We need a top-entry take-out robot for 3200 t injection presses. The customers mould wheeled-bin bodies, about 10 kg and 900 mm long. Their own automation teams will install it, add their own grippers and repair it with ordinary tools. Count on 25 a year. It reaches into the open mould from above, takes the bin by a flat wall, turns it through 90 degrees and sets it down beside the press. A gripper for the bin is part of the job.

It carries 60 kg including the gripper, with the centre of gravity up to 250 mm below the tool face. Strokes are 8.5 m along, 1.5 m across and 2.8 m vertical, at 2 m/s along and 2.5 m/s vertical. Grippers bolt to four M10 on a 160 mm square, with two 10 mm dowels 160 mm apart. One end can stand on the fixed platen: its machined top is 3,650 mm above the floor and 650 mm wide, and may be tapped for M24. There is no free floor within 6 m of that spot. In the mould, the wall that the bin is taken by stands 1,100 to 2,200 mm out from the platen's middle, and the moulding has to pass over the platen. The hall crane runs 8.5 m above the floor, so nothing may ever stand higher. It lifts 5 t, and the whole robot has to weigh less.

Supply is 400 V with 9.8 kW for the drives together, and 6 bar air through G1/2. The press must never close on the arm, even with a broken wire. The moulding stays held if power or air fails. A drive that runs away at full speed and load has to be caught at the end of its stroke. The robot runs three shifts in dusty halls. We're a normal machine builder: machining, sheet metal, welding and assembly here, with suppliers for castings, forgings, extrusions, gears, heat treatment, mouldings, coatings, large machining, electronics and automation parts.

---

**What the press and the hall dictate**

The tool works up to about 2.1 m to one side of whatever stands on the platen, so every support and guide sees a tipping moment as well as weight. I estimate 1.1 t for all that travels along the beam, with load, and 440 kg for the part that also moves across. At 2.12 m the latter gives 440 × 9.81 × 2.12 = 9.2 kN m.

**A flat beam on one column and the platen**

A riser on the platen carries one end. With no free floor within 6 m, the column stands 7,145 mm from it, and the beam runs on 2,255 mm past the column. A second floor column beside the press is ruled out by the same strip of floor.

The beam is a closed section 600 wide, 300 high and 8 thick. Standing it on edge would bend less, but the rollers would be only about 0.35 m apart. Lying flat it gives 0.65 m, so 9.2 kN m becomes 14 kN, or 7 kN on each of two rollers, instead of 13. The arm's own weight comes on top. The brief sets no limit for bending: with 10.8 kN at mid span and I = 2.35 × 10⁸ mm⁴, FL³/48EI is 1.7 mm, and the overhang gives about the same. Twist adds to it and is still to be worked out.

Cam followers run above, below and beside two hardened C45 rails. Those bearing the weight are 90 mm, the others 72 mm. One of each opposed pair is eccentric and takes out the play.

**Two members, with the lift between them**

A single cross arm would carry the lift on its flank and be twisted by it. Two members 870 mm apart let it hang between them. Each is 120 × 200 × 6 tube. Half of 440 kg, 1,350 mm beyond the carriage's saddle, bends it 0.4 mm.

**2.8 m of stroke under an 8.5 m crane**

A one-piece arm must still reach the upper guide rollers, 5.71 m up, when it is fully down. Raised 2.8 m, its top stands at 8.51 m even before overtravel, and hits the crane. So the arm is a telescope. A stage moves 1.4 m, and two belts, side by side round its two idlers and clamped to the housing and to the arm, move the arm twice as far. The highest point, the arm's chain trough, reaches 8.14 m with the upper absorbers spent. The tool also moves at twice the stage's speed without a second motor on the stage.

The price is force: each kilogram on the arm counts double at the lift's rack. Stage and arm are therefore 6063 extrusions. The arm's section in steel would add about 56 kg, hence 1.1 kN of lift.

**Three racks, three motors**

All axes use module 3 racks from one section, with planetary gearboxes.

- Along: 10.5 N m through 7:1 on a 90 mm pinion gives about 1.55 kN rated and 4.4 kN peak. That accelerates 1.1 t at 4 m/s², before the rotor's inertia. Speed is 3,000/7 × π × 90 mm, or 2.0 m/s.
- Across: 4.8 N m through 8:1 on 75 mm gives 0.97 kN rated, 2.8 kN peak and 1.47 m/s.
- Lift: I estimate 94 kg of stage and 140 kg of arm, wrist and load. The rack needs (94 + 2 × 140) × 9.81 = 3.7 kN, against 3.8 rated and 6.3 peak. The brake holds 30 N m against 14.

Peak output torques are 198, 107 and 236 N m, within gearbox ratings of 450, 180 and 450. The motors add up to 9.8 kW at their shafts.

**Turning the moulding**

A servo wrist would need another motor and its cables at the end of the arm. Only two positions are wanted, so an air cylinder of 100 mm bore stands inside the arm and drives a rack and a 40-tooth gear. At 6 bar it gives 4.7 kN × 60 mm = 283 N m, of which I count on 240. The load, 342 mm from the axis when turned, needs 60 × 9.81 × 0.342 = 201 N m. The gripper is bolted slotted profile with four 80 mm suction cups.

**Runaways, closed presses and lost air**

Limit switches act first, then hydraulic absorbers. The traverse brings 2.9 kJ to a 3.4 kJ absorber, the cross stroke 0.63 kJ to a pair rated 0.7, and the lift 1.25 kJ to a pair rated 1.4.

The press may close only while two arm-up switches are both on, or while a third sees a 1 m cam at the set-down end. A broken wire reads as "off" and holds the press open. The ejector's self-holding and non-return valves keep the moulding on the cups, and piloted check valves hold the wrist.

**Cables and hoses**

Cables rise inside the column, run inside the beam and pass through three cable chains. Plug couplings at both ends of the first chain let its cables be changed alone. The valves ride on the cross carriage, so one air hose serves everything beyond.

**Making 25 a year**

Large castings would need patterns for this volume, so the frame is sawn S355 tube and laser-cut S235 plate, welded. Rail seats are milled and roller seats bored after welding, because the heat moves them. That work goes to a supplier with a gantry mill and a boring mill. Housing plates are 6061, most covers are sheet metal, and pinions are case-hardened 16MnCr5. Beam ends and the largest sheets have their edges broken by hand.

**Assembly and service**

The beam goes on its supports and gets its rails and racks. The cross arm rolls on from the near end. The telescope is built on the bench, where both belt clamps are easy to reach, then pushed up into the housing. Two 16 mm bars lock it there until the lift drive is in, and again for repairs. Each drive sits on a slotted plate that sets its mesh. Felt wipers, rack oilers and sealed bearings are meant for dust and three shifts.

**Check against the brief**

- Strokes 8.5, 1.5 and 2.8 m: met. Speeds: met, 2.0 and 2.5 m/s.
- 60 kg: not shown. The lift uses 3.7 of its 3.8 kN rated, with masses estimated and before friction and the cable chain's weight. Its effective torque over a cycle has to be worked out; above 15 N m, stage and arm must get lighter. Motor heating over three shifts is to be tested.
- Centre of gravity 250 mm below the tool face: met at rest, 201 of 240 N m. What is left allows only 1.9 m/s² upward with the load turned, so the controller must keep to that.
- Pick-up at 1,100 to 2,200 mm: met, 967 to 2,467 at the cups with the tool turned. Tool pattern: met, M10 and dowels 160 mm apart. Set-down: the bin's lowest point stays 985 mm above the floor, so it needs a table or conveyor that high; the buyer is still to be asked.
- Platen: met. The riser's foot is 560 wide, and the bin clears the top by 55 mm once the arm-up switches are on.
- Free floor: met, the column's foot begins 6.7 m away.
- Crane height: met, 8.14 m with the absorbers spent. Mass under 5 t: met by estimate, the pieces add up to about 4.2 t; it is to be weighed.
- Supply and air: met at the air inlet; not shown at the motors, whose 9.8 kW leave out their losses, so the draw over a cycle has to be worked out; missed at the floor cabinet, which the model doesn't have. Its layout with the drives, controller and safety relay, its cooling and its wiring to the press are still to be designed. Press interlock: met for a broken wire, missed for a third switch that sticks on, which alone lets the press close; it needs a second channel, not in the model yet. Holding the moulding: met in layout, to be tested.
- Runaway: met for the absorbers' energy, missed for the guides. A full-speed cross stop with the arm down loads the housing's lower V rollers with about 18 kN each. At 32.5 mm from the plate that is 585 N m, and a 24 mm bush clamped by an M10 screw at 25 kN holds only 300. Limiting cross speed there helps only while the controller obeys. The same stop at the near end, taken as a steady 25 kN, puts 25 × 8.75/7.15 = 31 kN on the column and sways its head by FL³/3EI = 25 mm, and the moment adds to that. Before release, the cross absorbers must get 75 mm of stroke instead of 25, which cuts the 585 N m to a third, 195; the long arm's whip can double that to 390, so the housing's V rollers must also be held at both ends. Each pair of absorbers then takes 0.63 + 2.8 × 0.05 = 0.77 kJ, so it has to be a bigger size, and the cross arm needs 50 mm more room at each end. Two things are still to be worked out: where the bigger absorbers go, since the present ones' axis lies only 23.5 mm under the cross carriage's deck, and a rear support for the rollers that clears the stage and the housing's sides. The model has neither change yet: it still shows the cross absorbers with 25 mm of stroke, the cross arm without the extra room and the housing's V rollers held at one end.
- Dust and three shifts: not shown. The life of rollers, racks and belts has to be worked out, and the wipers tested in dust.
- Ordinary tools: met for routine work. The catch bar holds the arm when the belts are off, but is not sized for a fall over the full stroke, which a single 100 mm belt would allow if it snapped. Hence two of 50 mm. A stop on the lift's absorbers takes 1.25²/(2 × 0.05) = 15.6 m/s² off the stage and twice that off the arm, which then pulls with 140 × (9.81 + 31.2) = 5.7 kN. Each belt is rated 7 kN, so either holds the arm alone and takes that steady pull. The peak, with the belt's spring, is still to be worked out.

design.py (build123d, millimetres) builds the pieces and their assembly, and ends with product, the parts list, where each made piece names the folder of its shop programs. Its other words: bodies: what moves as one, the first standing still; joins: how the copies of a body hold; joints: a tree, each at 0 in the pose drawn; stops: copies that meet at the end of a range; couples: gears, screws, belts and cables; cables: drawn only; order: each copy with the way it comes from, and how far; show: about six seconds of the product at work; stands: false if it is held, hung or bolted down; mounted: what a wall, door or bench holds; slings: cloth or cord fast to two bodies; carries: the load of its use; yearly: how many are made in a year; spec: the ratings, loads, sizes and flows of such a product; drives: what moves each axis; tools: tool points with their payload. Part 1 of 5:

FILE: design.py
"""Top-entry take-out robot with a telescopic arm, for a 3200 t injection press."""

import math
from collections import defaultdict, namedtuple
from contextlib import contextmanager
from functools import cache

from build123d import *


LEFT, RIGHT = Vector(-1, 0, 0), Vector(1, 0, 0)
FRONT, BACK = Vector(0, -1, 0), Vector(0, 1, 0)
DOWN, UP = Vector(0, 0, -1), Vector(0, 0, 1)
SIDES = (-1, 1)


def grid(xs, ys, zs):
    """Every point that these coordinates make; each is a number or several."""
    xs, ys, zs = (v if isinstance(v, (tuple, list)) else [v] for v in (xs, ys, zs))
    return [Vector(x, y, z) for x in xs for y in ys for z in zs]


def both(half, middle=0):
    return middle - half, middle + half


def spaced(count, length, start=0):
    """The middles of count equal parts of a length."""
    return [start + (i + 0.5) * length / count for i in range(count)]


def ended(count, span, edge):
    """Evenly spaced places in a span, the outer ones so far from its ends."""
    first, last = span[0] + edge, span[1] - edge
    return [first + (last - first) * i / (count - 1) for i in range(count)]


def widened(span, by):
    return span[0] - by, span[1] + by


def moved(spots, by):
    return [p + by for p in spots]


X_STROKE, Y_STROKE, Z_STROKE = (-200, 8300), (-560, 940), (-720, 680)  # the belt doubles the lift: 2800 at the tool
TRAVERSE, CROSS, LIFT = widened(X_STROKE, 20), widened(Y_STROKE, 5), widened(Z_STROKE, 10)  # as far as the shock absorbers
X_TRIP, Y_TRIP, Z_TRIP = widened(X_STROKE, 5), widened(Y_STROKE, 2), widened(Z_STROKE, 4)  # where the limit switches stop the drives
FLIP = (0, 90)

# ---------------------------------------------------------------- standard sizes
PITCH = {3: 0.5, 4: 0.7, 5: 0.8, 6: 1, 8: 1.25, 10: 1.5, 12: 1.75, 20: 2.5}
CLEAR = {3: 3.4, 4: 4.5, 5: 5.5, 6: 6.6, 8: 9, 10: 11, 12: 13.5, 20: 22}
COUNTERBORE = {6: 11, 8: 15, 10: 18, 12: 20}
CAP_HEAD = {4: 7, 5: 8.5, 6: 10, 8: 13, 10: 16, 12: 18}  # ISO 4762
BUTTON_HEAD = {5: (9.5, 2.75), 6: (10.5, 3.3)}  # ISO 7380
HEXAGON_HEAD = {6: 4, 10: 6.4, 20: 12.5}  # ISO 4017
NUT_FLATS = {4: 7, 5: 8, 6: 10, 10: 16, 12: 18, 20: 30, 22: 27, 24: 36, 30: 46}
CLINCH_NUT = (6.4, 8.7)  # M5: shank, body
DRILL_POINT = 0.3  # height of a 118 degree point over its diameter
LEAD_IN = 0.5
FIT = 0.02  # a seat is so much under size for a press fit, or over size for a slip fit
DOWEL_PLAY = 1  # at the second dowel of a weldment: room for shrinkage, and for squaring it
WELD_GAP = 0.2
SHEET, BRACKET = 2, 4

# ---------------------------------------------------------------- racks and drives; z = 0 is the gearbox's face
MODULE, PRESSURE, BACKLASH = 3, 20, 0.1
TOOTH = math.pi * MODULE
RACK, RACK_TEETH, RACK_HOLE, RACK_SINK = 29, 215, 11, 9
RACK_L = RACK_TEETH * TOOTH  # the flat rails are as long
RACK_PITCH = RACK - MODULE  # from the back to the pitch line
RACK_GAPS = [k * TOOTH for k in range(RACK_TEETH + 1)]
END_SCREW = 30  # from a rail's or rack's end, so that no end lifts at a joint
RACK_SCREWS = grid(ended(8, (0, RACK_L), END_SCREW), RACK_HOLE, RACK)
X_TEETH, YZ_TEETH, PINION_TEETH_Z = 30, 25, (-46, -75)
# Keys are to DIN 6885: width, height, length, depth in the shaft.
Gearbox = namedtuple("Gearbox", "d length body pilot pcd screw carrier shaft shoulder end key end_screw")
LARGE_GEARBOX = Gearbox(150, 150, 95, 110, 135, 10, 116, 40, -8, -68, (12, 8, 56, 5), 12)
SMALL_GEARBOX = Gearbox(115, 135, 80, 80, 100, 8, 90, 32, -22, -58, (10, 8, 32, 5), 10)
COLLAR, PINION_HUB, PINION_WASHER_T = 10, 22, 5  # the first two: so much larger than the shaft
PLATE, PLATE_T, PLATE_SLOT, PLATE_ADJUST, PINION_WAY = 190, 20, 80, 6, 104
Motor = namedtuple("Motor", "side length spigot pcd shaft shaft_l screw rotor")
LARGE_MOTOR = Motor(150, 345, 130, 165, 32, 58, 10, 84)  # IEC flange F165
SMALL_MOTOR = Motor(120, 270, 110, 130, 24, 50, 8, 62)  # IEC flange F130
MOTOR_FLANGE, MOTOR_SPIGOT, MOTOR_COVER, MOTOR_PLUGS, PLUG_L = 15, 3.5, 45, (50, 100), 45
BRAKE_L, RESOLVER_D, RESOLVER_L, AIR_GAP = 45, 52, 25, 0.5
SUN_D, CLAMP_HUB_D, CARRIER_Z, CLAMP_SLIT, END_THREAD = 20, 68, 14, 2, 26
OILER_THREAD, OILER_STUD, OILER_CUP, OILER_FELT, OILER_AWAY = (20, 1.5), 18, (48, 85), 18, 130  # beside each pinion
OILER_REACH = RACK + OILER_FELT / 2 + 0.1  # from the rack's back

# ---------------------------------------------------------------- roller guides of the traverse and the cross stroke
Guide = namedtuple("Guide", "roller width stud stud_l rail_w rail_h cheek_t cheek_l screw hole holes sink seat")
X_GUIDE = Guide(72, 29, 24, 49, 79, 29, 30, 120, 12, 26, 9, 13, 28)  # cam follower CF24-1
X_TOP_GUIDE = X_GUIDE._replace(roller=90, width=35, stud=30, stud_l=63)  # CF30-2 where the cross arm's weight bears
Y_GUIDE = Guide(52, 24, 20, 40, 59, 27, 20, 60, 8, 13, 9, 12, 12)  # cam follower CF20
SHOULDER, ECCENTRIC, ROLL_PLAY = 2, 1, 0.03
LAND_W, LAND_H = 31, 3  # the step behind a rail's seat: it lines the rail up, and bears the rack
OVER_RACK = LAND_H + RACK + 2  # from a rail's seat to the carriage's deck
WIPER_T, WIPER_LIP, WIPER_SCREW = 8, 10, 14

# ---------------------------------------------------------------- shock absorbers behind the limit switches
# At full speed, with the rated load, the rotor and the drive's peak force: X 2.9 kJ, Y 0.63 kJ, Z 1.25 kJ down and 0.9 kJ up.
Absorber = namedtuple("Absorber", "d pitch body stroke button ring")  # ring: its lock ring's outside and thickness
X_ABSORBER = Absorber(64, 2, 288, 150, 50, (76, 10))  # one at each end
Y_ABSORBER = Absorber(33, 1.5, 100, 25, 25, (40, 7))  # two at each end
Z_ABSORBER = Y_ABSORBER._replace(body=125, stroke=50)  # two at each end
ABSORBER_THREAD, BUTTON_T = (Y_ABSORBER.d, Y_ABSORBER.pitch), 12

# ---------------------------------------------------------------- main beam; z = 0 is its top
BEAM = Vector(0, 0, 5350)
BEAM_W, BEAM_H, BEAM_L = 600, 300, 10000
BEAM_WALL, BEAM_R = 8, 20
DIAPHRAGM_T, DIAPHRAGM_WINDOW = 10, (400, 140)
COVER_R, COVER_DRAFT, COVER_SPACER, COVER_GAP = 14, 3, 55, 1
CAP_WALL, END_COVER_WALL = 2.62, 2.71  # what 4 mm sheet thins to
CAP_DEPTH = COVER_SPACER + CAP_WALL
CAP_SCREWS = grid(both(245), 0, both(95))
SPARE_HOLES = grid(253, spaced(4, 256, 376) + spaced(6, 420, 700), -BEAM_H)
SPARE_D = 18
X_RAIL_EDGE, X_RAIL_COUNT = 340, 5
X_RAIL_BACK = X_RAIL_EDGE - X_GUIDE.rail_w
X_RAIL_Y = spaced(X_RAIL_COUNT, X_RAIL_COUNT * RACK_L, (BEAM_L - X_RAIL_COUNT * RACK_L) / 2)

# ---------------------------------------------------------------- supports
SUPPORT_Y = (2255, 9400)  # column, and riser on the fixed platen
PLATEN_Z = 3650  # the moulding clears it in every attitude once the arm is up
TUBE_W, TUBE_D, TUBE_WALL, TUBE_R = 200, 400, 6, 16
HEAD_W, HEAD_L, HEAD_T, BEAM_PAD_T = 580, 950, 20, 25
HEAD_Z = BEAM.Z - BEAM_H - BEAM_PAD_T - HEAD_T
HEAD_WINDOW, BEAM_PAD_WINDOW = (160, 300), (400, 700)
HEAD_BOLTS = grid(both(245), both(410) + both(140), 0)
HEAD_DOWELS = grid(both(245), 0, 0)
COLUMN_FOOT, RISER_FOOT = (900, 900, 25), (560, 900, 20)
ANCHOR_D, ANCHOR_EDGE = 28, 45  # for M24 anchors
EDGE_BREAK = 0.5  # on the feet, head plates and beam pads
HOLD_DOWNS = grid(both(TUBE_W / 2), both(172), 0)  # hold these plates while their edges are broken; inside the tubes
PAD_HOLD_DOWNS = grid(both(HEAD_BOLTS[-1].X), both(275), 0)  # a beam pad's, between the bolts
GUSSET, GUSSET_T, GUSSET_X, GUSSET_TOE = 200, 12, 130, 15

# ---------------------------------------------------------------- X carriage and cross arm; z = 0 is the members' underside
CAR = Vector(0, 855, 5560)
X_RAIL_Z = BEAM.Z + X_GUIDE.seat + X_GUIDE.rail_h / 2 - CAR.Z
X_DECK_Z, X_DECK_T, X_DECK_W = BEAM.Z + X_GUIDE.seat + OVER_RACK - CAR.Z, 25, 846
X_DECK_EDGES, X_TONGUE = (-330, 175), (-10, 130)  # the chain runs between the two decks; the tongue's end and half width
DECK_WEB_X, DECK_WEB = 363, (10, 540)
X_SIDE_ROLLER_Y = 310
X_PINION = Vector(X_RAIL_BACK - RACK_PITCH - X_TEETH * MODULE / 2, 0, X_DECK_Z + X_DECK_T)
X_OILER = Vector(X_RAIL_BACK - OILER_REACH, OILER_AWAY, X_PINION.Z)
MEMBER_Y, MEMBER_W, MEMBER_H, MEMBER_WALL, MEMBER_R = 435, 120, 200, 6, 12
MEMBER_X = (-430, 2425)
INNER, OUTER = both(MEMBER_W / 2, MEMBER_Y)
SADDLE_T, SADDLE_NOSE, SADDLE_TIP = 40, (650, 770), 5
FOOT_PAD_T, FOOT_PAD_END, FOOT_PAD_MITRE = 20, 810, 60
SADDLE_BOLTS = grid(both(250), both(35), 0)
NOSE_BOLTS, NOSE_SINK_D, NOSE_FLOOR = grid((665, 720), 0, 0), 26, 10
SADDLE_DOWELS = grid((-150, 560), 0, 0)
TIE_X, TIE_W, TIE_WALL = 385, 70, 4
COVER_L, COVER_Z, COVER_LEGS = 1140, (-265, -70), (117, 80, 52, 80)
COVER_SCREWS = grid(X_DECK_W / 2, (-200, 0, 200), X_DECK_Z + X_DECK_T / 2)
PLUG_T, PLUG_SCREWS = 15, grid(0, both(25), both(60, MEMBER_H / 2))
Y_RAIL_EDGE = 340
Y_RAIL_Z = MEMBER_H + Y_GUIDE.seat + Y_GUIDE.rail_h / 2
Y_RACK = Vector(MEMBER_X[1] - 1 - RACK_L, Y_RAIL_EDGE + Y_GUIDE.rail_w, MEMBER_H + Y_GUIDE.seat + LAND_H)
ROOT_BAR_X, ROOT_BAR_T = (314, 394), 15
ROOT_BAR_BOLTS = grid(ended(2, ROOT_BAR_X, 16), both(Y_RACK.Y + LAND_W / 2), Y_RACK.Z)
FAIRING_ARC = ((0, 30), (34, 135), (18, 238))  # out from the member's side, height
FAIRING_T, FAIRING_WEB, FAIRING_SCREW = 3, 28, 18
FAIRING_HOLE = 7  # ISO 273 coarse for M6: the row of screws is 2.5 m long
FAIRING_SCREWS = spaced(8, MEMBER_X[1] - MEMBER_X[0], MEMBER_X[0])
END_PLATE_T, END_PLATE_H, SHORT_SPACER = 15, 240, 20
END_COVER_L, END_COVER_Z, END_COVER_CORNER, END_COVER_LAP = 1080, (-12, 272), 50, 23
END_SCREWS = grid(0, both(330), both(70, 130))
X_ABSORBER_AT = Vector(105, 0, CAR.Z - BEAM.Z + X_DECK_Z + X_DECK_T / 2)
X_ABSORBER_TIPS = [CAR.Y + end + s * X_TONGUE[1] for s, end in zip(SIDES, TRAVERSE)]
STOP_BLOCK, STOP_BLOCK_Y, STOP_PAD = (130, 70, 100), -245, (130, 250, 20)  # behind the absorber's tip
STOP_BLOCK_SCREWS = grid(both(50), both(20, STOP_BLOCK_Y), STOP_PAD[2])

# ---------------------------------------------------------------- switches and their cams
SWITCH_L, SWITCH_GAP, SWITCH_THREAD = 65, 2, (12, 1)  # M12 inductive switch
Cam = namedtuple("Cam", "length height holes screw_l")
LONG_CAM, SHORT_CAM, FLAT_CAM = Cam(100, 40, both(30), 45), Cam(32, 40, both(8), 45), Cam(150, 12, both(50), 16)  # heights
ZONE_L = 1000  # of the traverse's near end, where the mouldings are set down
ZONE_CAM = LONG_CAM._replace(length=ZONE_L, holes=ended(4, both(ZONE_L / 2), 50))
CAM_W, CAM_SINK = 25, 6.5  # the screw heads lie nearly flush, so that the switch stays on over them
X_SWITCHES = grid((80, 45, 10), -100, X_DECK_Z + X_DECK_T)  # home, clear of the mould, limit: each on a track of its own
# Track, and the traverse at the cam's middle. Two cams in a row at each end keep the limit switch on until the absorber is spent.
X_CAMS = [(0, X_STROKE[0] + 30)] + [(2, end + s * past) for s, end in zip(SIDES, X_TRIP) for past in spaced(2, 2 * LONG_CAM.length)]
X_ZONE = (1, TRAVERSE[0] + ZONE_L / 2)
Y_SWITCH_X, Y_SWITCH_Y = (-75, 105), 345  # both see the cam rail all through the stroke, and one runs off each end
CAM_RAIL_Z, CAM_RAIL_W, CAM_RAIL_T = 80, 40, 6
CLIP_COUNT, CLIP_W, CLIP_H, CLIP_SHELF = 10, 40, 65, 20
CLIP_SCREWS = (Vector(0, -12, 0), Vector(0, 0, -40))  # into the rail, into the member

# ---------------------------------------------------------------- Y carriage and Z housing; z = 0 is the deck's underside
SLIDE = CAR + Vector(1180, 0, MEMBER_H + Y_GUIDE.seat + OVER_RACK)
Y_RAIL_BELOW = CAR.Z + Y_RAIL_Z - SLIDE.Z
Y_DECK_X, Y_DECK_T, Y_DECK_NOTCH = (-170, 240), 25, 70
Y_DECK_Y = Y_RAIL_EDGE - SHOULDER
Y_MIDDLE = sum(Y_DECK_X) / 2
Y_CHEEK_X = (Y_DECK_X[0] + Y_GUIDE.cheek_l / 2, Y_DECK_X[1] - Y_GUIDE.cheek_l / 2)
Y_SIDE_ROLLER_X = both(105, Y_MIDDLE)
Y_PINION = Vector(Y_MIDDLE, Y_RACK.Y + RACK_PITCH + YZ_TEETH * MODULE / 2, Y_DECK_T)
Y_OILER = Vector(Y_MIDDLE - OILER_AWAY, Y_RACK.Y + OILER_REACH, Y_DECK_T)
Z_WINDOW, ANVIL = (both(138), (-170, 207)), (55, -143)  # the lift's absorbers land on the anvil, a tongue of the deck
DROP_WINDOW = ((95, 155), (-278, -200))  # for the lift motor's cables
RIB_T, RIB_Z, RIB_SKIRT = 10, (-85, 48), (both(310), -176)
Y_ABSORBER_AT = grid(0, both(260), CAR.Z - SLIDE.Z + Y_RACK.Z + ROOT_BAR_T / 2)
Y_ABSORBER_TIPS = [face - SLIDE.X - end for face, end in zip((ROOT_BAR_X[1], MEMBER_X[1]), CROSS)]
STOP_BAR_T, STOP_BAR_Y, STRIKER_X = 15, (270, 310, 360), (-90, 120)
Y_BUFFER = (55, 40, 12, 16)  # diameter, length, stud, its length
Y_BUFFERS = [Vector(SLIDE.X + x + end + s * Y_BUFFER[0] / 2, INNER, SLIDE.Z - CAR.Z + RIB_SKIRT[1] - STOP_BAR_T / 2)
             for s, x, end in zip(SIDES, STRIKER_X, widened(CROSS, Y_ABSORBER.stroke - 3))]  # met just before the absorbers bottom
BUFFER_BUSH_HOLE, BUFFER_BUSH_L, BUFFER_BUSH_BEVEL = 25, 18, 2
Y_SWITCHES = grid(Y_SWITCH_X, Y_SWITCH_Y, RIB_SKIRT[1] - STOP_BAR_T)
CAM_RAIL_X = [SLIDE.X + x + end for x, end in zip(Y_SWITCH_X, Y_TRIP)]
CLIPS = grid(ended(CLIP_COUNT, CAM_RAIL_X, CLIP_W / 2), INNER, CAM_RAIL_Z)
HOUSING_W, HOUSING_H, HOUSING_T, SIDE_T, REAR_WING = 320, 843, 20, 12, 35
HOUSING_Y, REAR_H, SIDE_TOE = (-194, 232), 585, -60
WALL_Y = (HOUSING_Y[0] + HOUSING_T, HOUSING_Y[1] - HOUSING_T)
HOUSING_HANGERS = (-110, 0, 110)
SIDE_X = both((HOUSING_W - SIDE_T) / 2)
FRONT_SCREWS = grid(SIDE_X, HOUSING_Y[0], (-25, -250, -420, -620, -828))
REAR_SCREWS = grid(SIDE_X, HOUSING_Y[1], (-25, -250, -420, -555))
REAR_WINDOW = (both(100), (-370, -90))
HOUSING_WHEELS, HOUSING_WIPER_Z = both(30, -753) + both(30, -123), -660
WHEEL_NOTCH = (55, 120)
SOLE_T, SOLE_SCREWS = 12, both(110) + both(40)
BLOCK_Z = -603
CAM_GROOVE = (32, 7, -445)  # in the front plate's inner face: width, depth, upper end
LOCK_D, LOCK_Z = 17, -300  # for service: two bars of 16 lock stage and arm to the housing at mid stroke

# ---------------------------------------------------------------- telescope; z = 0 is the lower end of each profile
STAGE = Vector(SLIDE.X, 781, 4232)
STAGE_W, STAGE_D, STAGE_L = 224, 128, 2838
STAGE_FRONT = STAGE.Y - SLIDE.Y - STAGE_D / 2  # as the Y carriage sees it
CHANNEL_W, CHANNEL_FLOOR = 128, 28
STAGE_LAND, STAGE_WALL, STAGE_WEB, STAGE_RIB = 12, 6, 4, 20  # the rib takes the limit cams' screws
STAGE_END_SCREWS = grid(both(74) + both(87), (STAGE_LAND - STAGE_D) / 2, 0) + grid(both(87), (STAGE_D - STAGE_LAND) / 2, 0)
STAGE_PLATE_W, STAGE_PLATE_Y, STAGE_PLATE_T = 250, (-94, 96), 15
PRISM_W, PRISM_T, PRISM_TIP, PRISM_HOLE, PRISM_SINK, PRISM_HOLES = 32, 12, 1, 9, 6.5, 12
PRISM_SHOULDER, PRISM_RIB = 2.5, 4  # take the rollers' thrust off the rails' screws
STAGE_RAIL_X, STAGE_RAIL_Y, STAGE_RAIL_Z, STAGE_RAIL_L = 93, PRISM_SHOULDER - STAGE_D / 2, 18, 2300
Z_RACK = Vector(STAGE_RAIL_X, -STAGE_D / 2, 376)
Z_PINION = Vector(Z_RACK.X - RACK_PITCH - YZ_TEETH * MODULE / 2, HOUSING_Y[0], -388)
Z_OILER = Vector(Z_RACK.X - OILER_REACH, HOUSING_Y[0], Z_PINION.Z + OILER_AWAY)
Z_CAMS = (Vector(78, -STAGE_D / 2, 73), Vector(78, -STAGE_D / 2, 358))
Z_SWITCH = Vector(Z_CAMS[0].X, HOUSING_Y[0], -805)  # for the reference run only
Z_LIMIT_SWITCH = Vector(-HOUSING_W / 2, STAGE.Y - SLIDE.Y, -620)
Z_LIMIT_CAMS = [Vector(-STAGE_W / 2, 0, SLIDE.Z - STAGE.Z + Z_LIMIT_SWITCH.Z - end - s * FLAT_CAM.length / 2) for s, end in zip(SIDES, Z_TRIP)]
WHEEL_D, WHEEL_W, WHEEL_ROOT, WHEEL_Z, BUSH_D, BUSH_L, WHEEL_SCREW = 48, 18, 18, 30, 24, 42, 10
WHEEL_PLAY = 0.04
V_WIPER_X, V_WIPER_L, V_WIPER_TOP, V_WIPER_SCREWS = (-6, 21), 36, 12, grid(12, both(9), 0)  # from the prism's edge
WheelBar = namedtuple("WheelBar", "z wheels screws dowels wipers")
LOWER_BAR = WheelBar((3, 293), both(30, 58), (58, 148, 238), (33, 263), (195,))
UPPER_BAR = WheelBar((603, 713), both(30, 658), both(43, 658), both(18, 658), ())  # the arm is guided over 660
WHEEL_BAR_X, WHEEL_BAR_T, WHEEL_BAR_SCREW_X = (70, 125), 15, 79
DOWEL_SLOT = (10, 8 + 2 * FIT)  # length and width, for a wheel bar's upper dowel
CATCH_BAR, Z_BUFFER = (35, 30, 9), (25, 36, 8, 12)  # depth, height, counterbore; diameter, length, stud, its length
CATCH_SCREWS = grid(both(WHEEL_BAR_SCREW_X), STAGE_D / 2, UPPER_BAR.z[1] + CATCH_BAR[1] / 2)
Z_BUFFERS = grid(both(55), STAGE_D / 2 + 20, UPPER_BAR.z[1] + CATCH_BAR[1])
BELT_W, BELT_T, BELT_BACK, BELT_PITCH, BELT_TIP, BELT_FLANK = 50, 4.5, 2, 10, 5, 25  # AT10
BELT_X = both(BELT_W / 2 + 0.25)  # two side by side: either holds the arm if the other snaps
IDLER_D, IDLER_W, IDLER_FLANGE, IDLER_BORE = 80, 112, (92, 4), 46
IDLER_Z = (55, STAGE_L - 55)
IDLER_NOTCH, AXLE_SLOT, TENSION_X = (124, 112), (25, 62), 88
IDLER_BEARING, AXLE_SHOULDER = (25, 52, 15), 32  # 6205
BLOCK_W, BLOCK_H, BLOCK_BACK, BLOCK_REBATE, BELT_WAY, CLAMP_T = 124, 16 * BELT_PITCH, 100, 9, 2 * BELT_W + 1.5, 12
BLOCK_T = STAGE.Y - SLIDE.Y - IDLER_D / 2 - BELT_T - WALL_Y[0]
CLAMP_SCREWS = grid(both(56), 0, (-60, 0, 60))
BLOCK_SCREWS, BLOCK_FOOT_SCREWS = grid(both(30), 0, both(25)), grid(both(30), 32, -BLOCK_H / 2)
Z_ABSORBER_X = both(22)
BRIDGE_T, BRIDGE_H, BRIDGE_SCREW_X, BRIDGE_SINK = 50, 80, both(82), 11
BRIDGE_Z, BRIDGE_FRONT = math.ceil(Z_RACK.Z + RACK_L) + 2, -STAGE_D / 2 - BRIDGE_T
BRIDGE_SCREWS = grid(BRIDGE_SCREW_X, BRIDGE_FRONT, ended(2, (BRIDGE_Z, BRIDGE_Z + BRIDGE_H), 15))
BRIDGE_DOWELS = grid(BRIDGE_SCREW_X, BRIDGE_FRONT, BRIDGE_Z + BRIDGE_H / 2)
DOWN_TIPS = grid(Z_ABSORBER_X, BRIDGE_FRONT + BRIDGE_T / 2, SLIDE.Z + Y_DECK_T - LIFT[0] - STAGE.Z)  # on the stage
UP_BLOCK_T, UP_BLOCK_Z = 50, (-812, -752)
UP_BLOCK_SCREWS = grid(both(51), WALL_Y[0], ended(2, UP_BLOCK_Z, 15))
UP_TIPS = grid(Z_ABSORBER_X, WALL_Y[0] + UP_BLOCK_T / 2, STAGE.Z + LIFT[1] - SLIDE.Z)  # in the housing
HOOD_W, HOOD_Z, HOOD_DEPTH, HOOD_CORNER = 280, (BRIDGE_Z + 24, 2880), 180, 35
HOOD_SCREWS = both(52)
HOOD_SCREW_Z = (BRIDGE_Z + BRIDGE_H / 2, STAGE_L + STAGE_PLATE_T / 2)
GUARD_X, GUARD_Z = (-91, 62), (2180, BRIDGE_Z - 1)
GUARD_SCREWS = grid(-78, -STAGE_D / 2, ended(2, GUARD_Z, 25))
ARM_W, ARM_D, ARM_L, ARM_BORE = 140, 148, 2390, 124
ARM_RELIEF, ARM_RELIEF_X = 6, (12, 40)  # thins the front and rear walls between the screws' lands
ARM = Vector(STAGE.X, STAGE.Y + STAGE_D / 2 + WHEEL_BAR_T + WHEEL_Z + PRISM_T / 2 + ARM_D / 2, 3415)
ARM_RAIL_X, ARM_RAIL_Z, ARM_RAIL_L = 48, 90, 2290
ARM_HEAD_T, ARM_HEAD_Y, HOSE_SLOT, HOSE_Y = 15, -122, (90, 40), -20
ARM_HEAD_SCREWS = grid(both(56), both((ARM_D + ARM_BORE) / 4), ARM_L) + grid(0, -(ARM_D + ARM_BORE) / 4, ARM_L)
ARM_BLOCK = Vector(0, STAGE.Y - ARM.Y + IDLER_D / 2 + BELT_T, ARM_L + ARM_HEAD_T + BLOCK_H / 2)
ARM_PORT_Z, ARM_PORT_D, ARM_SCREW_Z, SIGHT_HOLE = 400, 24, 35, (13, 143)
SPIGOT_SCREWS = grid(both(50), ARM_D / 2, (18, 48))
HATCH, HATCH_LAP = (both(45), (130, 370)), 17  # over the cylinder's switches and fittings
HATCH_SCREWS = grid(both(54), ARM_D / 2, HATCH[1])
ARM_UP_SWITCHES, ARM_UP_FROM = grid(both(52), HOUSING_Y[1], -500), 640  # two channels, on from this lift to the top
ARM_UP_CAMS = [Vector(p.X, ARM_D / 2, SLIDE.Z - ARM.Z + p.Z - 2 * ARM_UP_FROM - FLAT_CAM.length / 2) for p in ARM_UP_SWITCHES]
TOOL_SOCKET, TOOL_SOCKET_SCREWS = (50, 44, 60), grid(-ARM_W / 2, both(32, HOSE_Y), ARM_SCREW_Z)

# ---------------------------------------------------------------- wrist and gripper; the origin is on the flip axis
PIVOT_X, PIVOT_DROP = 72, 70
WRIST = ARM + Vector(PIVOT_X, 0, -PIVOT_DROP)
WRIST_R, WRIST_BOTTOM, WRIST_TOP, WRIST_THIN = PIVOT_DROP, -57, 160, 46
SPIGOT_PLAY, SPIGOT_LEAD_IN = 1.5, 1  # the play takes up the extrusion's tolerance
WRIST_STEPS = ((-60, 38), (-27, PIVOT_DROP))  # the room in which the flip arms swing
WRIST_TEETH, GEAR_W, GEAR_HUB, GEAR_POCKET = 40, 28, 54, (64.5, 15)
WRIST_BEARING, WRIST_BORE, SHIM = (40, 68, 15), 60, (50, 2)  # 6008
WRIST_SHAFT = WRIST_BEARING[0] + FIT / 2  # k5
WRIST_SCREWS, WRIST_SINK = grid(-103, 0, (-35, 100)) + [Vector(-120, 0, 45), Vector(-35, 0, 100)], 30
WRIST_DOWELS = [Vector(-120, 0, 15), Vector(-40, 0, 135)]
FLIP_RACK_Z, FLIP_RACK_GAPS, ROD_THREAD = (-24, 150), range(-2, 14), 22
FLIP_PITCH_X = -WRIST_TEETH * MODULE / 2
STRIP_T, STRIP_Z, STRIP_PLAY = 6, (-45, 65), 0.05
CYLINDER, CYLINDER_L, CYLINDER_BORE, CYLINDER_ROD, CYLINDER_STROKE = 115, 167, 100, 20, 100  # ISO 21287
CYLINDER_SCREWS = grid(both(44.5, -PIVOT_X), both(44.5), WRIST_TOP)
CYLINDER_PORTS = grid((-30, 0, 30), 20, 0)  # air, the switches' plug, air
FLIP_ARM_T, FLIP_HUB, FLIP_FOOT, FLIP_LUG_Z = 30, 35, (-50, 28), (-42, -20)
FLIP_ARM_Y = WRIST_THIN + SHIM[1]
FLIP_ARM_SCREWS = (-38, 16)
GEAR_KEY, FLIP_KEY, WRIST_WASHER = (12, 8, 50, 5), (12, 8, 28, 5), (55, 6)  # DIN 6885
TOOL_PLATE, TOOL_PLATE_T, TOOL_PLATE_Z, TOOL_PATTERN = 200, 20, -72, 80
TOOL_FACE = TOOL_PLATE_Z - TOOL_PLATE_T
# Two dampers share each end of the swing, 125 and 130 from the axis: 1.1 kN and 26 J each.
DAMPER_THREAD, DAMPER_L, DAMPER_NUT = (20, 1.5), 80, (24, 6)
WRIST_DAMPERS, LUG_DAMPER_X = grid(-125, both(45), WRIST_BOTTOM), 130  # the lugs' dampers meet the arm's side
DAMPER_IN = DAMPER_L - (WRIST_BOTTOM - TOOL_PLATE_Z)
BAR, BAR_SLOT, BAR_BORE = 40, (10, 4, 20, 12), 8.5  # slot: mouth, lip, chamber, depth
CROSS_BAR_X, LONG_BAR_X, LONG_BAR_L, CUP_Y = (-304, 116), (-284, 68), 560, 215
CUP_D, CUP_Z = 80, -275
MANIFOLD, MANIFOLD_X, MANIFOLD_L, MANIFOLD_PORTS, FITTING = 25, 103, 760, both(330) + both(150), (14, 16)
# The bin lies on its side. Rows: x, half width, top, bottom.
BIN_ROWS = ((-392, 275, CUP_Z, -685), (195, 295, CUP_Z, -765), (262, 310, -238, -815), (475, 320, -220, -835))
BIN_RIM, BIN_WALL, BIN_CORNERS = (30, 20), 4, (15, 85)
BIN_RECESS, BIN_HANDLE = (250, 70, -540), (30, 55, 230)
BIN_LUGS, BIN_LUG = grid(-325, both(150) + both(50), -705), (60, 8, 22)  # for the axle: diameter, thickness, bore
BIN_RIB_Z, BIN_RIB = (-290, -325), (100, 6, 6)  # beside the rim: length, width, height

# ---------------------------------------------------------------- cable chains; the origin is where the fixed run meets the loop
Chain = namedtuple("Chain", "fixed moving radius width height pitch bracket")  # bracket: -1 inside the moving run, 1 outside
X_CHAIN = Chain(4380, 305, 250, 180, 84, 91, -1)
Y_CHAIN, Y_CHAIN_AT = Chain(415, 670, 200, 150, 64, 67, -1), Vector(1565, -445, 344)
X_CHAIN_AT = Vector(-130, 20, SHEET + X_CHAIN.height / 2)
CHAIN_WEB, CHAIN_BAR, CHAIN_END = 1.5, 6, 70
TROUGH, TROUGH_Z, TROUGH_CHAIN = (100, 50, 5), -45, 60  # from the middle of a trough's screws: its foot, the chain's end
Z_TROUGH_L, ARM_TROUGH_L, TROUGH_FOOT, Z_LOOP = 1700, 800, (90, 40, 120), 1067
ARM_TROUGH_AT, Z_TROUGH_Z = ARM_BLOCK + BACK * BLOCK_T, Y_DECK_T + 80
Z_CHAIN = Chain(Z_LOOP - Z_TROUGH_Z - TROUGH_CHAIN, SLIDE.Z + Z_LOOP - ARM.Z - ARM_TROUGH_AT.Z - TROUGH_CHAIN, 125, 84, 36, 56, 1)
Z_CHAIN_AT = Vector(0, ARM.Y - SLIDE.Y + ARM_TROUGH_AT.Y + TROUGH[2] + Z_CHAIN.height / 2 + 2 * Z_CHAIN.radius, Z_LOOP)
Z_TROUGH_AT = Vector(0, Z_CHAIN_AT.Y + Z_CHAIN.height / 2 + TROUGH[2], Z_TROUGH_Z)
TROUGH_FOOT_SCREWS = grid(both(14), Z_TROUGH_AT.Y + TROUGH_FOOT[1] / 2, Y_DECK_T)
X_TRAYS, X_TRAY_L, X_TRAY_Y, X_TRAY_H, X_TRAY_SCREWS = 3, 1500, -50, 40, (-600, 0, 600)
Y_TRAY_X, Y_TRAY_H, TRAY_PLAY = (445, 2395), 70, 5
Y_TRAY_Z = Y_CHAIN_AT.Z - Y_CHAIN.height / 2 - SHEET
Y_TRAY_POSTS = grid(spaced(5, Y_TRAY_X[1] - Y_TRAY_X[0], Y_TRAY_X[0]), (-460, -438), MEMBER_H)
SHELF_L, SHELF_LEG = 100, 45
POST_X, POST_Y, POST_FOOT, POST_REACH, POST_T, POST_FLANGE = Y_DECK_X[0] - RIB_T, (-305, -165), -4, 130, 6, 50
POST_SCREWS = grid(POST_X, both(35, sum(POST_Y) / 2), (12, 38))

# ---------------------------------------------------------------- electrics and air
BOX_OUTLINE = ((-300, 240), (440, 240), (440, 370), (295, 525), (-300, 525))
BOX_Y, LID_LIP = (-520, -370), 25
BOX_POSTS = grid((-230, 35, 300), (-452, -398), MEMBER_H)
LID_SCREWS = grid((-200, 0, 200), BOX_Y[1] - 15, BOX_OUTLINE[3][1])
BOARD, BOARD_AT, BOARD_HOLES = (160, 100, 1.6), Vector(110, BOX_Y[0] + SHEET + 8, 450), grid(both(74), both(44), 0)
BOARD_CORNER, BOARD_PLUG_H = 3, 9
BOARD_PLUGS = {"trunk": (0, 38), "slide": (0, -38), "X home": (62, 16), "X mould": (62, 0), "X limit": (62, -16)}
INLET_W, INLET_Z, INLET_DEPTH = 360, (1020, 1400), 122
INLET_X, SOCKET_Z, AIR_Z, STOP_BUTTON = -100, (1300, 1200), 1100, (90, 1300)
INLET_SCREWS = grid(both(150), TUBE_D / 2, both(165, sum(INLET_Z) / 2))
SOCKET, SOCKET_SCREWS = (82, 36), grid(both(51.5), 0, both(16))  # size 16B
CABLE_HOLE, CABLE_STAGGER, CABLE_EXIT_Y = 80, 55, 4680
HAND_HOLE, HAND_COVER, HAND_SCREWS = 90, 150, grid(both(62), both(62), 0)  # where the cables turn
COLUMN_HAND_HOLE, BEAM_HAND_HOLES = Vector(INLET_X, SUPPORT_Y[0] + TUBE_D / 2, 4680), grid(60, (SUPPORT_Y[0], CABLE_EXIT_Y), 0)
COUPLING_L, COUPLING_H, COUPLING_FOOT, COUPLING_SCREWS = 90, 65, 4, grid(both(54), 0, 0)  # plug breaks at both ends of the X chain
BEAM_COUPLING_W, BEAM_COUPLING_AT = 160, Vector(X_CHAIN_AT.X, 4515, 0)
BOX_COUPLING_W, BOX_COUPLING_AT = 120, Vector(140, Y_CHAIN_AT.Y, BOX_OUTLINE[0][1] + SHEET)
GROMMET_LIP, GROMMET_WALL, EDGING_LIP, WINDOW_R = 5, 2, 3, 8
X_CABLE_Z = BEAM.Z - CAR.Z + X_CHAIN_AT.Z + 2 * X_CHAIN.radius
CableWay = namedtuple("CableWay", "at way width height wall")  # a window with an edge grommet; at: the middle of its outer face
BOX_INLET = CableWay(Vector(X_CHAIN_AT.X, BOX_Y[0], X_CABLE_Z), FRONT, 164, 40, SHEET)
BOX_OUTLET = CableWay(Vector(BOX_OUTLINE[1][0], Y_CHAIN_AT.Y, Y_CHAIN_AT.Z), RIGHT, 116, 28, SHEET)
LID_OUTLET = CableWay(Vector(X_CHAIN_AT.X, BOX_Y[1], X_CABLE_Z + 15), BACK, 180, 70, SHEET)
POST_WINDOW = CableWay(Vector(POST_X - POST_T, sum(POST_Y) / 2, 115), LEFT, 84, 110, POST_T)
COLUMN_EARTH, INLET_EARTH = Vector(60, TUBE_D / 2, 1200), Vector(60, TUBE_D / 2 + INLET_DEPTH - SHEET, 1120)  # masked bare
BOX_EARTH, DECK_EARTH = Vector(20, BOX_Y[0] + SHEET, 290), Vector(-155, -190, Y_DECK_T)  # masked bare
LUG_T, LUG_RING, LUG_BARREL, LUG_L = 1, (6.4, 12), 7, 24
X_LANES = (-64, -48, -32, -16, 16, 32, 48, 64)
VALVES, VALVES_AT = (150, 60, 70), Vector(-45, -242, Y_DECK_T)
EJECTOR, EJECTOR_AT = (36, 60, 70), Vector(65, -242, Y_DECK_T)
UNIT_SCREWS, UNIT_FOOT, THIN_NUT = grid(0, both(37), 0), 6, 6


# ================================================================ features
def facing(at, way, x_dir=None):
    """A place whose z points the given way."""
    return Location(Plane(origin=at, x_dir=x_dir, z_dir=way))


def block(x, y, z, mode=Mode.ADD):
    """A box between two values on each axis."""
    with Locations((sum(x) / 2, sum(y) / 2, sum(z) / 2)):
        Box(abs(x[1] - x[0]), abs(y[1] - y[0]), abs(z[1] - z[0]), mode=mode)


def panel(x, y, radius=0, mode=Mode.ADD):
    """A rectangle of a sketch, between two values on each axis."""
    with Locations((sum(x) / 2, sum(y) / 2)):
        size = abs(x[1] - x[0]), abs(y[1] - y[0])
        RectangleRounded(*size, radius, mode=mode) if radius else Rectangle(*size, mode=mode)


def outline(*corners, mode=Mode.ADD):
    """A polygon of a sketch, whichever way round its corners run."""
    area = sum(a[0] * b[1] - a[1] * b[0] for a, b in zip(corners, corners[1:] + corners[:1]))
    Polygon(*(corners if area > 0 else corners[::-1]), align=None, mode=mode)


def boss(spots, way, d, length, mode=Mode.ADD):
    """Cylinders that stand on these spots."""
    with Locations(*[facing(p, way) for p in spots]):
        Cylinder(d / 2, length, align=(Align.CENTER, Align.CENTER, Align.MIN), mode=mode)


def drill(spots, way, d, depth, point=False):
    """Holes in a face that looks the given way."""
    boss(spots, -way, d, depth, Mode.SUBTRACT)
    if point:
        with Locations(*[facing(p - way * depth, -way) for p in spots]):
            Cone(d / 2, 0, DRILL_POINT * d, align=(Align.CENTER, Align.CENTER, Align.MIN), mode=Mode.SUBTRACT)


def tap_drill(m, pitch=None):
    return round(m - (pitch or PITCH[m]) + 0.01, 1)


def tap_blind(spots, way, m, depth, pitch=None):
    """Blind threads, drilled three pitches deeper. A through thread is a hole of its major diameter."""
    drill(spots, way, tap_drill(m, pitch), depth + 3 * (pitch or PITCH[m]), point=True)
    drill(spots, way, m, depth)


def counterbore(spots, way, m, sink, depth):
    drill(spots, way, CLEAR[m], depth)
    drill(spots, way, COUNTERBORE[m], sink)


def seat(spots, way, d, depth, point=False):
    """Reamed or bored holes with a lead-in."""
    drill(spots, way, d, depth, point)
    with Locations(*[facing(p, -way) for p in spots]):
        Cone(d / 2 + LEAD_IN, d / 2, LEAD_IN, align=(Align.CENTER, Align.CENTER, Align.MIN), mode=Mode.SUBTRACT)


def turned(*corners):
    """A body of revolution about z, from its corners (diameter, z)."""
    with BuildSketch(Plane.XZ) as half:
        outline(*[(d / 2, z) for d, z in corners])
    revolve(half.sketch, Axis.Z)


def hexagon(flats, z, mode=Mode.ADD):
    with BuildSketch(Plane.XY.offset(z[0])) as section:
        RegularPolygon(flats / 2, 6, major_radius=False)
    extrude(section.sketch, z[1] - z[0], mode=mode)


def hollow_section(plane, width, height, wall, radius, length):
    with BuildSketch(plane) as section:
        RectangleRounded(width, height, radius)
        RectangleRounded(width - 2 * wall, height - 2 * wall, radius - wall, mode=Mode.SUBTRACT)
    extrude(section.sketch, length)


def window(plane, x, y, depth, radius=WINDOW_R):
    """A rounded opening, cut to both sides of a plane."""
    with BuildSketch(plane) as opening:
        panel(x, y, radius)
    extrude(opening.sketch, depth, both=True, mode=Mode.SUBTRACT)


def cable_way_plane(opening):
    return Plane(origin=opening.at, x_dir=UP.cross(opening.way), z_dir=opening.way)


def cable_way(opening):
    window(cable_way_plane(opening), both(opening.width / 2), both(opening.height / 2), opening.wall)


def bent_sheet(corners, way, t, legs):
    """A face with square flanges, bent at a radius of one thickness. corners: its outside;
    way: the side that the flanges fold to; legs: the height of the flange on each edge, or 0."""
    corners = [Vector(p) for p in corners]
    middle = sum(corners, Vector()) / len(corners)
    outs = [(b - a).cross(way).normalized() for a, b in zip(corners, corners[1:] + corners[:1])]
    outs = [n if n.dot(a - middle) > 0 else -n for n, a in zip(outs, corners)]
    flat = []
    for i, corner in enumerate(corners):
        before, after, lean = 2 * t * bool(legs[i - 1]), 2 * t * bool(legs[i]), outs[i - 1].dot(outs[i])
        flat.append(corner - (outs[i - 1] * (before - after * lean) + outs[i] * (after - before * lean)) / (1 - lean**2))
    extrude(Face(Wire.make_polygon(flat)), t, dir=way)
    reliefs = [2 * t * (legs[i - 1] * legs[i] > 0 and outs[i - 1].dot(outs[i]) > 0.1) for i in range(len(flat))]  # in blunt corners
    for a, b, out, leg, first, last in zip(flat, flat[1:] + flat[:1], outs, legs, reliefs, reliefs[1:] + reliefs[:1]):
        if leg:
            along, side = (b - a).normalized(), Plane(origin=a + way * 2 * t, x_dir=out, z_dir=out.cross(way))
            with BuildSketch(Plane(side.origin + along * first, out, side.z_dir)) as bend:
                Circle(2 * t)
                Circle(t, mode=Mode.SUBTRACT)
                panel((0, 2 * t), (-2 * t, 0), mode=Mode.INTERSECT)
            extrude(bend.sketch, (b - a).length - first - last, dir=along)
            with BuildSketch(side) as flange:
                panel((t, 2 * t), (0, leg - 2 * t))
            extrude(flange.sketch, (b - a).length, dir=along)


def gear_teeth(teeth, z):
    """An involute wheel about z, with a tooth on +x."""
    pitch_r, alpha = teeth * MODULE / 2, math.radians(PRESSURE)
    base_r, root_r, tip_r = pitch_r * math.cos(alpha), pitch_r - 1.25 * MODULE, pitch_r + MODULE

    def half_tooth(r):
        roll = math.acos(min(base_r / r, 1))
        return (TOOTH / 2 - BACKLASH) / (2 * pitch_r) + math.tan(alpha) - alpha - math.tan(roll) + roll

    def polar(r, angle):
        return r * math.cos(angle), r * math.sin(angle)

    radii = [root_r + (tip_r - root_r) * k / 6 for k in range(7)]
    with BuildSketch(Plane.XY.offset(z[0])) as wheel:
        with BuildLine():
            for k in range(teeth):
                at, step = 2 * math.pi * k / teeth, 2 * math.pi / teeth
                rise, fall = ([polar(r, at + s * half_tooth(r)) for r in radii] for s in SIDES)
                Spline(*rise)
                ThreePointArc(rise[-1], polar(tip_r, at), fall[-1])
                Spline(*fall)
                ThreePointArc(fall[0], polar(root_r, at + step / 2), polar(root_r, at + step - half_tooth(root_r)))
        make_face()
    extrude(wheel.sketch, z[1] - z[0])


def rack_gaps(middles, pitch_line):
    """Takes tooth gaps out of a sketch, along its x; the teeth point along its y."""
    half, slope = TOOTH / 4, math.tan(math.radians(PRESSURE))
    root, tip = half - 1.25 * MODULE * slope, half + MODULE * slope
    with Locations(*[(x, pitch_line) for x in middles]):
        outline((-root, -1.25 * MODULE), (root, -1.25 * MODULE), (tip, MODULE), (-tip, MODULE), mode=Mode.SUBTRACT)


def keyway_top(bore, key):
    """How far from the axis a hub's keyway reaches."""
    return bore / 2 + key[1] - key[3] + 0.3


def key_seats(spots, way, along, key):
    """Closed keyways in a shaft; each spot lies on the shaft's surface."""
    with BuildSketch(*[Plane(origin=p, x_dir=along, z_dir=way) for p in spots]) as slots:
        SlotOverall(key[2], key[0])
    extrude(slots.sketch, -key[3], mode=Mode.SUBTRACT)


# ================================================================ patterns that several pieces share
def on_circle(pcd, z=0):
    """Four spots on the diagonals."""
    return grid(both(pcd / math.sqrt(8)), both(pcd / math.sqrt(8)), z)


def placed(place, spots):
    return [(place * Pos(p)).position for p in spots]


def chain_screws(chain, moving):
    """Where the screws of a chain's end bracket enter what it is fixed to."""
    run, z = (chain.moving, 2 * chain.radius + chain.bracket * chain.height / 2) if moving else (chain.fixed, -chain.height / 2)
    return grid(CHAIN_END / 2 - run, both(chain.width / 4), z)


def gearbox_screws(gearbox):
    return grid(both(gearbox.pcd / 2), 0, 0) + grid(0, both(gearbox.pcd / 2), 0)


X_CHAIN_PLACE = facing(X_CHAIN_AT, UP, FRONT)  # on the beam
Y_CHAIN_PLACE = facing(Y_CHAIN_AT, UP, RIGHT)  # on the X carriage
Z_CHAIN_PLACE = facing(Z_CHAIN_AT, FRONT, UP)  # on the Y carriage
X_CHAIN_HEAD = moved(placed(X_CHAIN_PLACE, chain_screws(X_CHAIN, True)), BEAM - CAR)
Y_CHAIN_HEAD = moved(placed(Y_CHAIN_PLACE, chain_screws(Y_CHAIN, True)), CAR - SLIDE)
SHELF_SCREWS = grid(both(60, X_CHAIN_AT.X), BOX_Y[0], X_CHAIN_HEAD[0].Z - 30)
X_TRAY_AT = grid(X_CHAIN_AT.X, spaced(X_TRAYS, X_TRAYS * X_TRAY_L, X_TRAY_Y), 0)
X_TRAY_HOLES = [at + BACK * y for at in X_TRAY_AT for y in X_TRAY_SCREWS]
X_CHAIN_FOOT = moved(placed(X_CHAIN_PLACE, chain_screws(X_CHAIN, False)), DOWN * SHEET)
X_STOP_PLACES = [Pos(X_ABSORBER_AT.X, y, 0) * Rot(0, 0, turn) for y, turn in zip(X_ABSORBER_TIPS, (0, 180))]
*X_CAM_PLACES, X_ZONE_PLACE = [facing((X_SWITCHES[track].X, CAR.Y + X_SWITCHES[track].Y + at, 0), UP, BACK) for track, at in X_CAMS + [X_ZONE]]
X_RAIL_PLACES = [facing((s * X_RAIL_BACK, y, X_GUIDE.seat), UP, FRONT * s) for s in SIDES for y in X_RAIL_Y]
X_RACK_PLACES = [facing((X_RAIL_BACK, y - RACK_L / 2, X_GUIDE.seat + LAND_H), UP, BACK) for y in X_RAIL_Y]
Y_RAIL_PLACES = [facing((Y_RACK.X + RACK_L / 2, s * Y_RACK.Y, Y_RACK.Z - LAND_H), UP, LEFT * s) for s in SIDES]
Z_RACK_PLACE = facing(Z_RACK, FRONT, UP)
Z_CAM_PLACES = [facing(at, FRONT, UP) for at in Z_CAMS]
Z_LIMIT_PLACES = [facing(at, LEFT, UP) for at in Z_LIMIT_CAMS]
ARM_UP_PLACES = [facing(at, BACK, UP) for at in ARM_UP_CAMS]
STAGE_RAIL_PLACES = [facing((s * STAGE_RAIL_X, STAGE_RAIL_Y, STAGE_RAIL_Z + STAGE_RAIL_L / 2), FRONT, DOWN * s) for s in SIDES]
ARM_RAIL_PLACES = [facing((s * ARM_RAIL_X, -ARM_D / 2, ARM_RAIL_Z + ARM_RAIL_L / 2), FRONT, DOWN * s) for s in SIDES]
HOUSING_WHEEL_X = STAGE_RAIL_X + PRISM_W + WHEEL_ROOT + WHEEL_PLAY
STAGE_WHEEL_X = ARM_RAIL_X + PRISM_W + WHEEL_ROOT + WHEEL_PLAY
HOUSING_WIPERS = [facing((s * (STAGE_RAIL_X + PRISM_W), WALL_Y[0], HOUSING_WIPER_Z), BACK, RIGHT * s) for s in SIDES]
STAGE_WIPERS = [facing((s * (ARM_RAIL_X + PRISM_W), STAGE_D / 2 + WHEEL_BAR_T, z), BACK, RIGHT * s) for s in SIDES for z in LOWER_BAR.wipers]

DUCT_HOLES = grid(INLET_X, SUPPORT_Y[0] + TUBE_D / 2, SOCKET_Z + (AIR_Z,))
COLUMN_HAND_PLACE = facing(COLUMN_HAND_HOLE, BACK, RIGHT)
BEAM_INLETS = [Vector(INLET_X + s * CABLE_HOLE / 2, SUPPORT_Y[0] + s * CABLE_STAGGER, -BEAM_H) for s in SIDES]
BEAM_OUTLETS = [Vector(X_CHAIN_AT.X + s * CABLE_HOLE / 2, CABLE_EXIT_Y + s * CABLE_STAGGER, 0) for s in SIDES]
BEAM_COUPLING_PLACE = facing(BEAM_COUPLING_AT, UP, FRONT)
PLATE_SCREWS = grid(both(PLATE_SLOT), both(PLATE_SLOT), 0)
Z_PLATE_SCREWS = placed(facing(Z_PINION, FRONT, RIGHT), PLATE_SCREWS)
TOOL_SCREWS = grid(both(TOOL_PATTERN, -PIVOT_X), both(TOOL_PATTERN), TOOL_FACE)
TOOL_DOWELS = grid(-PIVOT_X, both(TOOL_PATTERN), TOOL_FACE)
CROSS_BAR_HOLES = grid(both(TOOL_PATTERN, -PIVOT_X) + LONG_BAR_X, 0, BAR / 2)
LONG_BAR_HOLES = ((grid(0, both(TOOL_PATTERN), BAR / 2), CLEAR[10]), (grid(0, both(CUP_Y), BAR / 2), CLEAR[12]))
BOARD_PLACE = facing(BOARD_AT, BACK, LEFT)


def roller_offset(guide):
    """From the middle of a rail to the axis of the roller above or below it."""
    return (guide.rail_h + guide.roller) / 2 + ROLL_PLAY


def rail_screws(guide, z=0):
    return grid(ended(guide.holes, both(RACK_L / 2), END_SCREW), guide.hole, z)


def cam_screws(places, cam, z=0):
    return all_placed(places, grid(cam.holes, 0, z))


def prism_screws(length, z=0):
    return grid(spaced(PRISM_HOLES, length, -length / 2), PRISM_HOLE, z)


def all_placed(places, spots):
    return [p for place in places for p in placed(place, spots)]


RACK_FEET = moved(RACK_SCREWS, DOWN * RACK)
X_SIDE_ROLLERS = grid(both(X_RAIL_EDGE + X_GUIDE.roller / 2 + ROLL_PLAY), both(X_SIDE_ROLLER_Y), X_DECK_Z)
Y_SIDE_ROLLERS = grid(Y_SIDE_ROLLER_X, both(Y_RAIL_EDGE - Y_GUIDE.roller / 2 - ROLL_PLAY), 0)
Y_WIPER_Y = Y_DECK_Y - Y_GUIDE.cheek_t / 2


# ================================================================ supports and beam
def support_tube(length, duct=False):
    with BuildPart() as tube:
        hollow_section(Plane.XY, TUBE_W, TUBE_D, TUBE_WALL, TUBE_R, length)
        if duct:  # the cables and the hose enter here
            back = -Vector(INLET_X, SUPPORT_Y[0], COLUMN_FOOT[2])
            drill(moved(DUCT_HOLES, back), BACK, CABLE_HOLE, TUBE_WALL)
            drill([COLUMN_HAND_HOLE + back], BACK, HAND_HOLE, TUBE_WALL)
            drill(moved(placed(COLUMN_HAND_PLACE, HAND_SCREWS), back), BACK, 6, TUBE_WALL)
    return tube.part


def column_tube(side):
    with BuildPart() as tube:
        add(support_tube(HEAD_Z - COLUMN_FOOT[2], duct=side < 0))
        spots = [p - Vector(side * TUBE_W / 2, 0, COLUMN_FOOT[2]) for p in INLET_SCREWS + [COLUMN_EARTH] if p.X * side > 0]
        drill(spots, BACK, 6, TUBE_WALL)
    return tube.part


def make_column_tube():
    return column_tube(1)


def make_column_duct():
    return column_tube(-1)


def make_riser_tube():
    return support_tube(HEAD_Z - PLATEN_Z - RISER_FOOT[2])


def support_plate(blank, hold_downs=HOLD_DOWNS):
    """A foot, head plate or beam pad, with the cut edges of both its faces broken."""
    with BuildPart() as plate:
        add(blank)
        chamfer(plate.faces().filter_by(Plane.XY).edges(), EDGE_BREAK)
        drill(hold_downs, DOWN, CLEAR[6], blank.bounding_box().size.Z)
    return plate.part


def foot_blank(size):
    width, length, t = size
    xs, ys = both(width / 2 - ANCHOR_EDGE), both(length / 2 - ANCHOR_EDGE)
    with BuildPart() as plate:
        with BuildSketch():
            RectangleRounded(width, length, 20)
        extrude(amount=t)
        drill(grid(xs, ys + both(ys[1] / 3), t), UP, ANCHOR_D, t)
        drill(grid(both(TUBE_W / 2), 0, t), UP, CABLE_HOLE, t)  # vents and drains the tubes
    return plate.part


def make_column_foot():
    return support_plate(foot_blank(COLUMN_FOOT))


def riser_foot_blank():
    """It lies on the machined platen, and is as thin and as open as a head plate."""
    with BuildPart() as plate:
        add(foot_blank(RISER_FOOT))
        for x in both(TUBE_W / 2):
            window(Plane.XY, both(HEAD_WINDOW[0] / 2, x), both(HEAD_WINDOW[1] / 2), RISER_FOOT[2], 20)
    return plate.part


def make_riser_foot():
    return support_plate(riser_foot_blank())


def head_blank():
    with BuildPart() as plate:
        with BuildSketch():
            RectangleRounded(HEAD_W, HEAD_L, 10)
            with Locations(*[(x, 0) for x in both(TUBE_W / 2)]):
                RectangleRounded(*HEAD_WINDOW, 20, mode=Mode.SUBTRACT)
        extrude(amount=HEAD_T)
        drill(HEAD_BOLTS, DOWN, CLEAR[20], HEAD_T)
    return plate.part


def make_head_plate():
    with BuildPart() as plate:
        add(support_plate(head_blank()))
        seat(HEAD_DOWELS, DOWN, 16 - FIT, HEAD_T)
    return plate.part


def make_gusset():
    with BuildPart() as gusset:
        with BuildSketch(Plane.YZ):
            outline((GUSSET_TOE, 0), (GUSSET, 0), (GUSSET, GUSSET_TOE), (GUSSET_TOE, GUSSET), (0, GUSSET), (0, GUSSET_TOE))
        extrude(amount=GUSSET_T / 2, both=True)
    return gusset.part


def beam_length(start):
    """Half of the beam, from y = start."""

    def own(spots):
        return [p - BACK * start for p in spots if 0 < p.Y - start < BEAM_L / 2]

    with BuildPart() as beam:
        hollow_section(Plane.XZ.shift_origin((0, 0, -BEAM_H / 2)), BEAM_W, BEAM_H, BEAM_WALL, BEAM_R, -BEAM_L / 2)
        drill(own(cam_screws(X_CAM_PLACES, LONG_CAM) + cam_screws([X_ZONE_PLACE], ZONE_CAM) + X_TRAY_HOLES), UP, 6, BEAM_WALL)
        if start == 0:
            drill(X_CHAIN_FOOT + placed(BEAM_COUPLING_PLACE, COUPLING_SCREWS), UP, 5, BEAM_WALL)
            drill(BEAM_HAND_HOLES, UP, HAND_HOLE, BEAM_WALL)
            drill([at + p for at in BEAM_HAND_HOLES for p in HAND_SCREWS], UP, 6, BEAM_WALL)
            drill(SPARE_HOLES, DOWN, SPARE_D, BEAM_WALL)
            drill(BEAM_INLETS, DOWN, CABLE_HOLE, BEAM_WALL)  # the cables come in from the column
            drill(BEAM_OUTLETS, UP, CABLE_HOLE, BEAM_WALL)  # and go out to the chain
    return beam.part


def make_near_beam():
    return beam_length(0)  # two butt-welded lengths


def make_far_beam():
    return beam_length(BEAM_L / 2)


def make_diaphragm():
    inset = BEAM_WALL + WELD_GAP
    with BuildPart() as plate:
        with BuildSketch(Plane.XZ):
            RectangleRounded(BEAM_W - 2 * inset, BEAM_H - 2 * inset, BEAM_R - inset)
            RectangleRounded(*DIAPHRAGM_WINDOW, 40, mode=Mode.SUBTRACT)
        extrude(amount=-DIAPHRAGM_T)
        drill(CAP_SCREWS, FRONT, 6, DIAPHRAGM_T)
    return plate.part


def beam_pad_blank():
    with BuildPart() as pad:
        with BuildSketch():
            RectangleRounded(HEAD_W, HEAD_L, 10)
            RectangleRounded(*BEAM_PAD_WINDOW, 40, mode=Mode.SUBTRACT)
        extrude(amount=BEAM_PAD_T)
    return pad.part


def make_beam_pad():
    with BuildPart() as pad:
        add(support_plate(beam_pad_blank(), PAD_HOLD_DOWNS))
        drill(HEAD_BOLTS, DOWN, 20, BEAM_PAD_T)
        seat(HEAD_DOWELS[:1], DOWN, 16 + FIT, BEAM_PAD_T)
        drill(HEAD_DOWELS[1:], DOWN, 16 + DOWEL_PLAY, BEAM_PAD_T)
    return pad.part


def rail_pad(with_rack):
    """Seat, shoulder and land are milled in line after welding; the origin is the rail's. Five lengths a side"""
    with BuildPart() as pad:
        block(both(RACK_L / 2), (-LAND_W, BEAM_W / 2 - X_RAIL_BACK), (-X_GUIDE.seat, 0))
        block(both(RACK_L / 2), (-LAND_W, 0), (0, LAND_H))
        drill(rail_screws(X_GUIDE), UP, X_GUIDE.screw, X_GUIDE.seat)
        if with_rack:
            drill([Vector(p.X - RACK_L / 2, -p.Y, LAND_H) for p in RACK_SCREWS], UP, 8, X_GUIDE.seat + LAND_H)
    return pad.part


def make_rail_pad():
    return rail_pad(False)


def make_rack_pad():
    return rail_pad(True)


def flat_rail(guide):
    """Hardened on its outer half, where the rollers run; y = 0 is the back edge, which lies against the pad's shoulder."""
    with BuildPart() as rail:
        block(both(RACK_L / 2), (0, guide.rail_w), (0, guide.rail_h))
        counterbore(rail_screws(guide, guide.rail_h), UP, guide.screw, guide.sink, guide.rail_h)
    return rail.part


def make_x_rail():
    return flat_rail(X_GUIDE)


def make_y_rail():
    return flat_rail(Y_GUIDE)


def make_rack():
    """One section serves all three axes; each end stops in the middle of a gap, so that every tooth is whole."""
    with BuildPart() as rack:
        with BuildSketch():
            panel((0, RACK_L), (0, RACK))
            rack_gaps(RACK_GAPS, RACK_PITCH)
        extrude(amount=RACK)
        counterbore(RACK_SCREWS, UP, 8, RACK_SINK, RACK)
    return rack.part
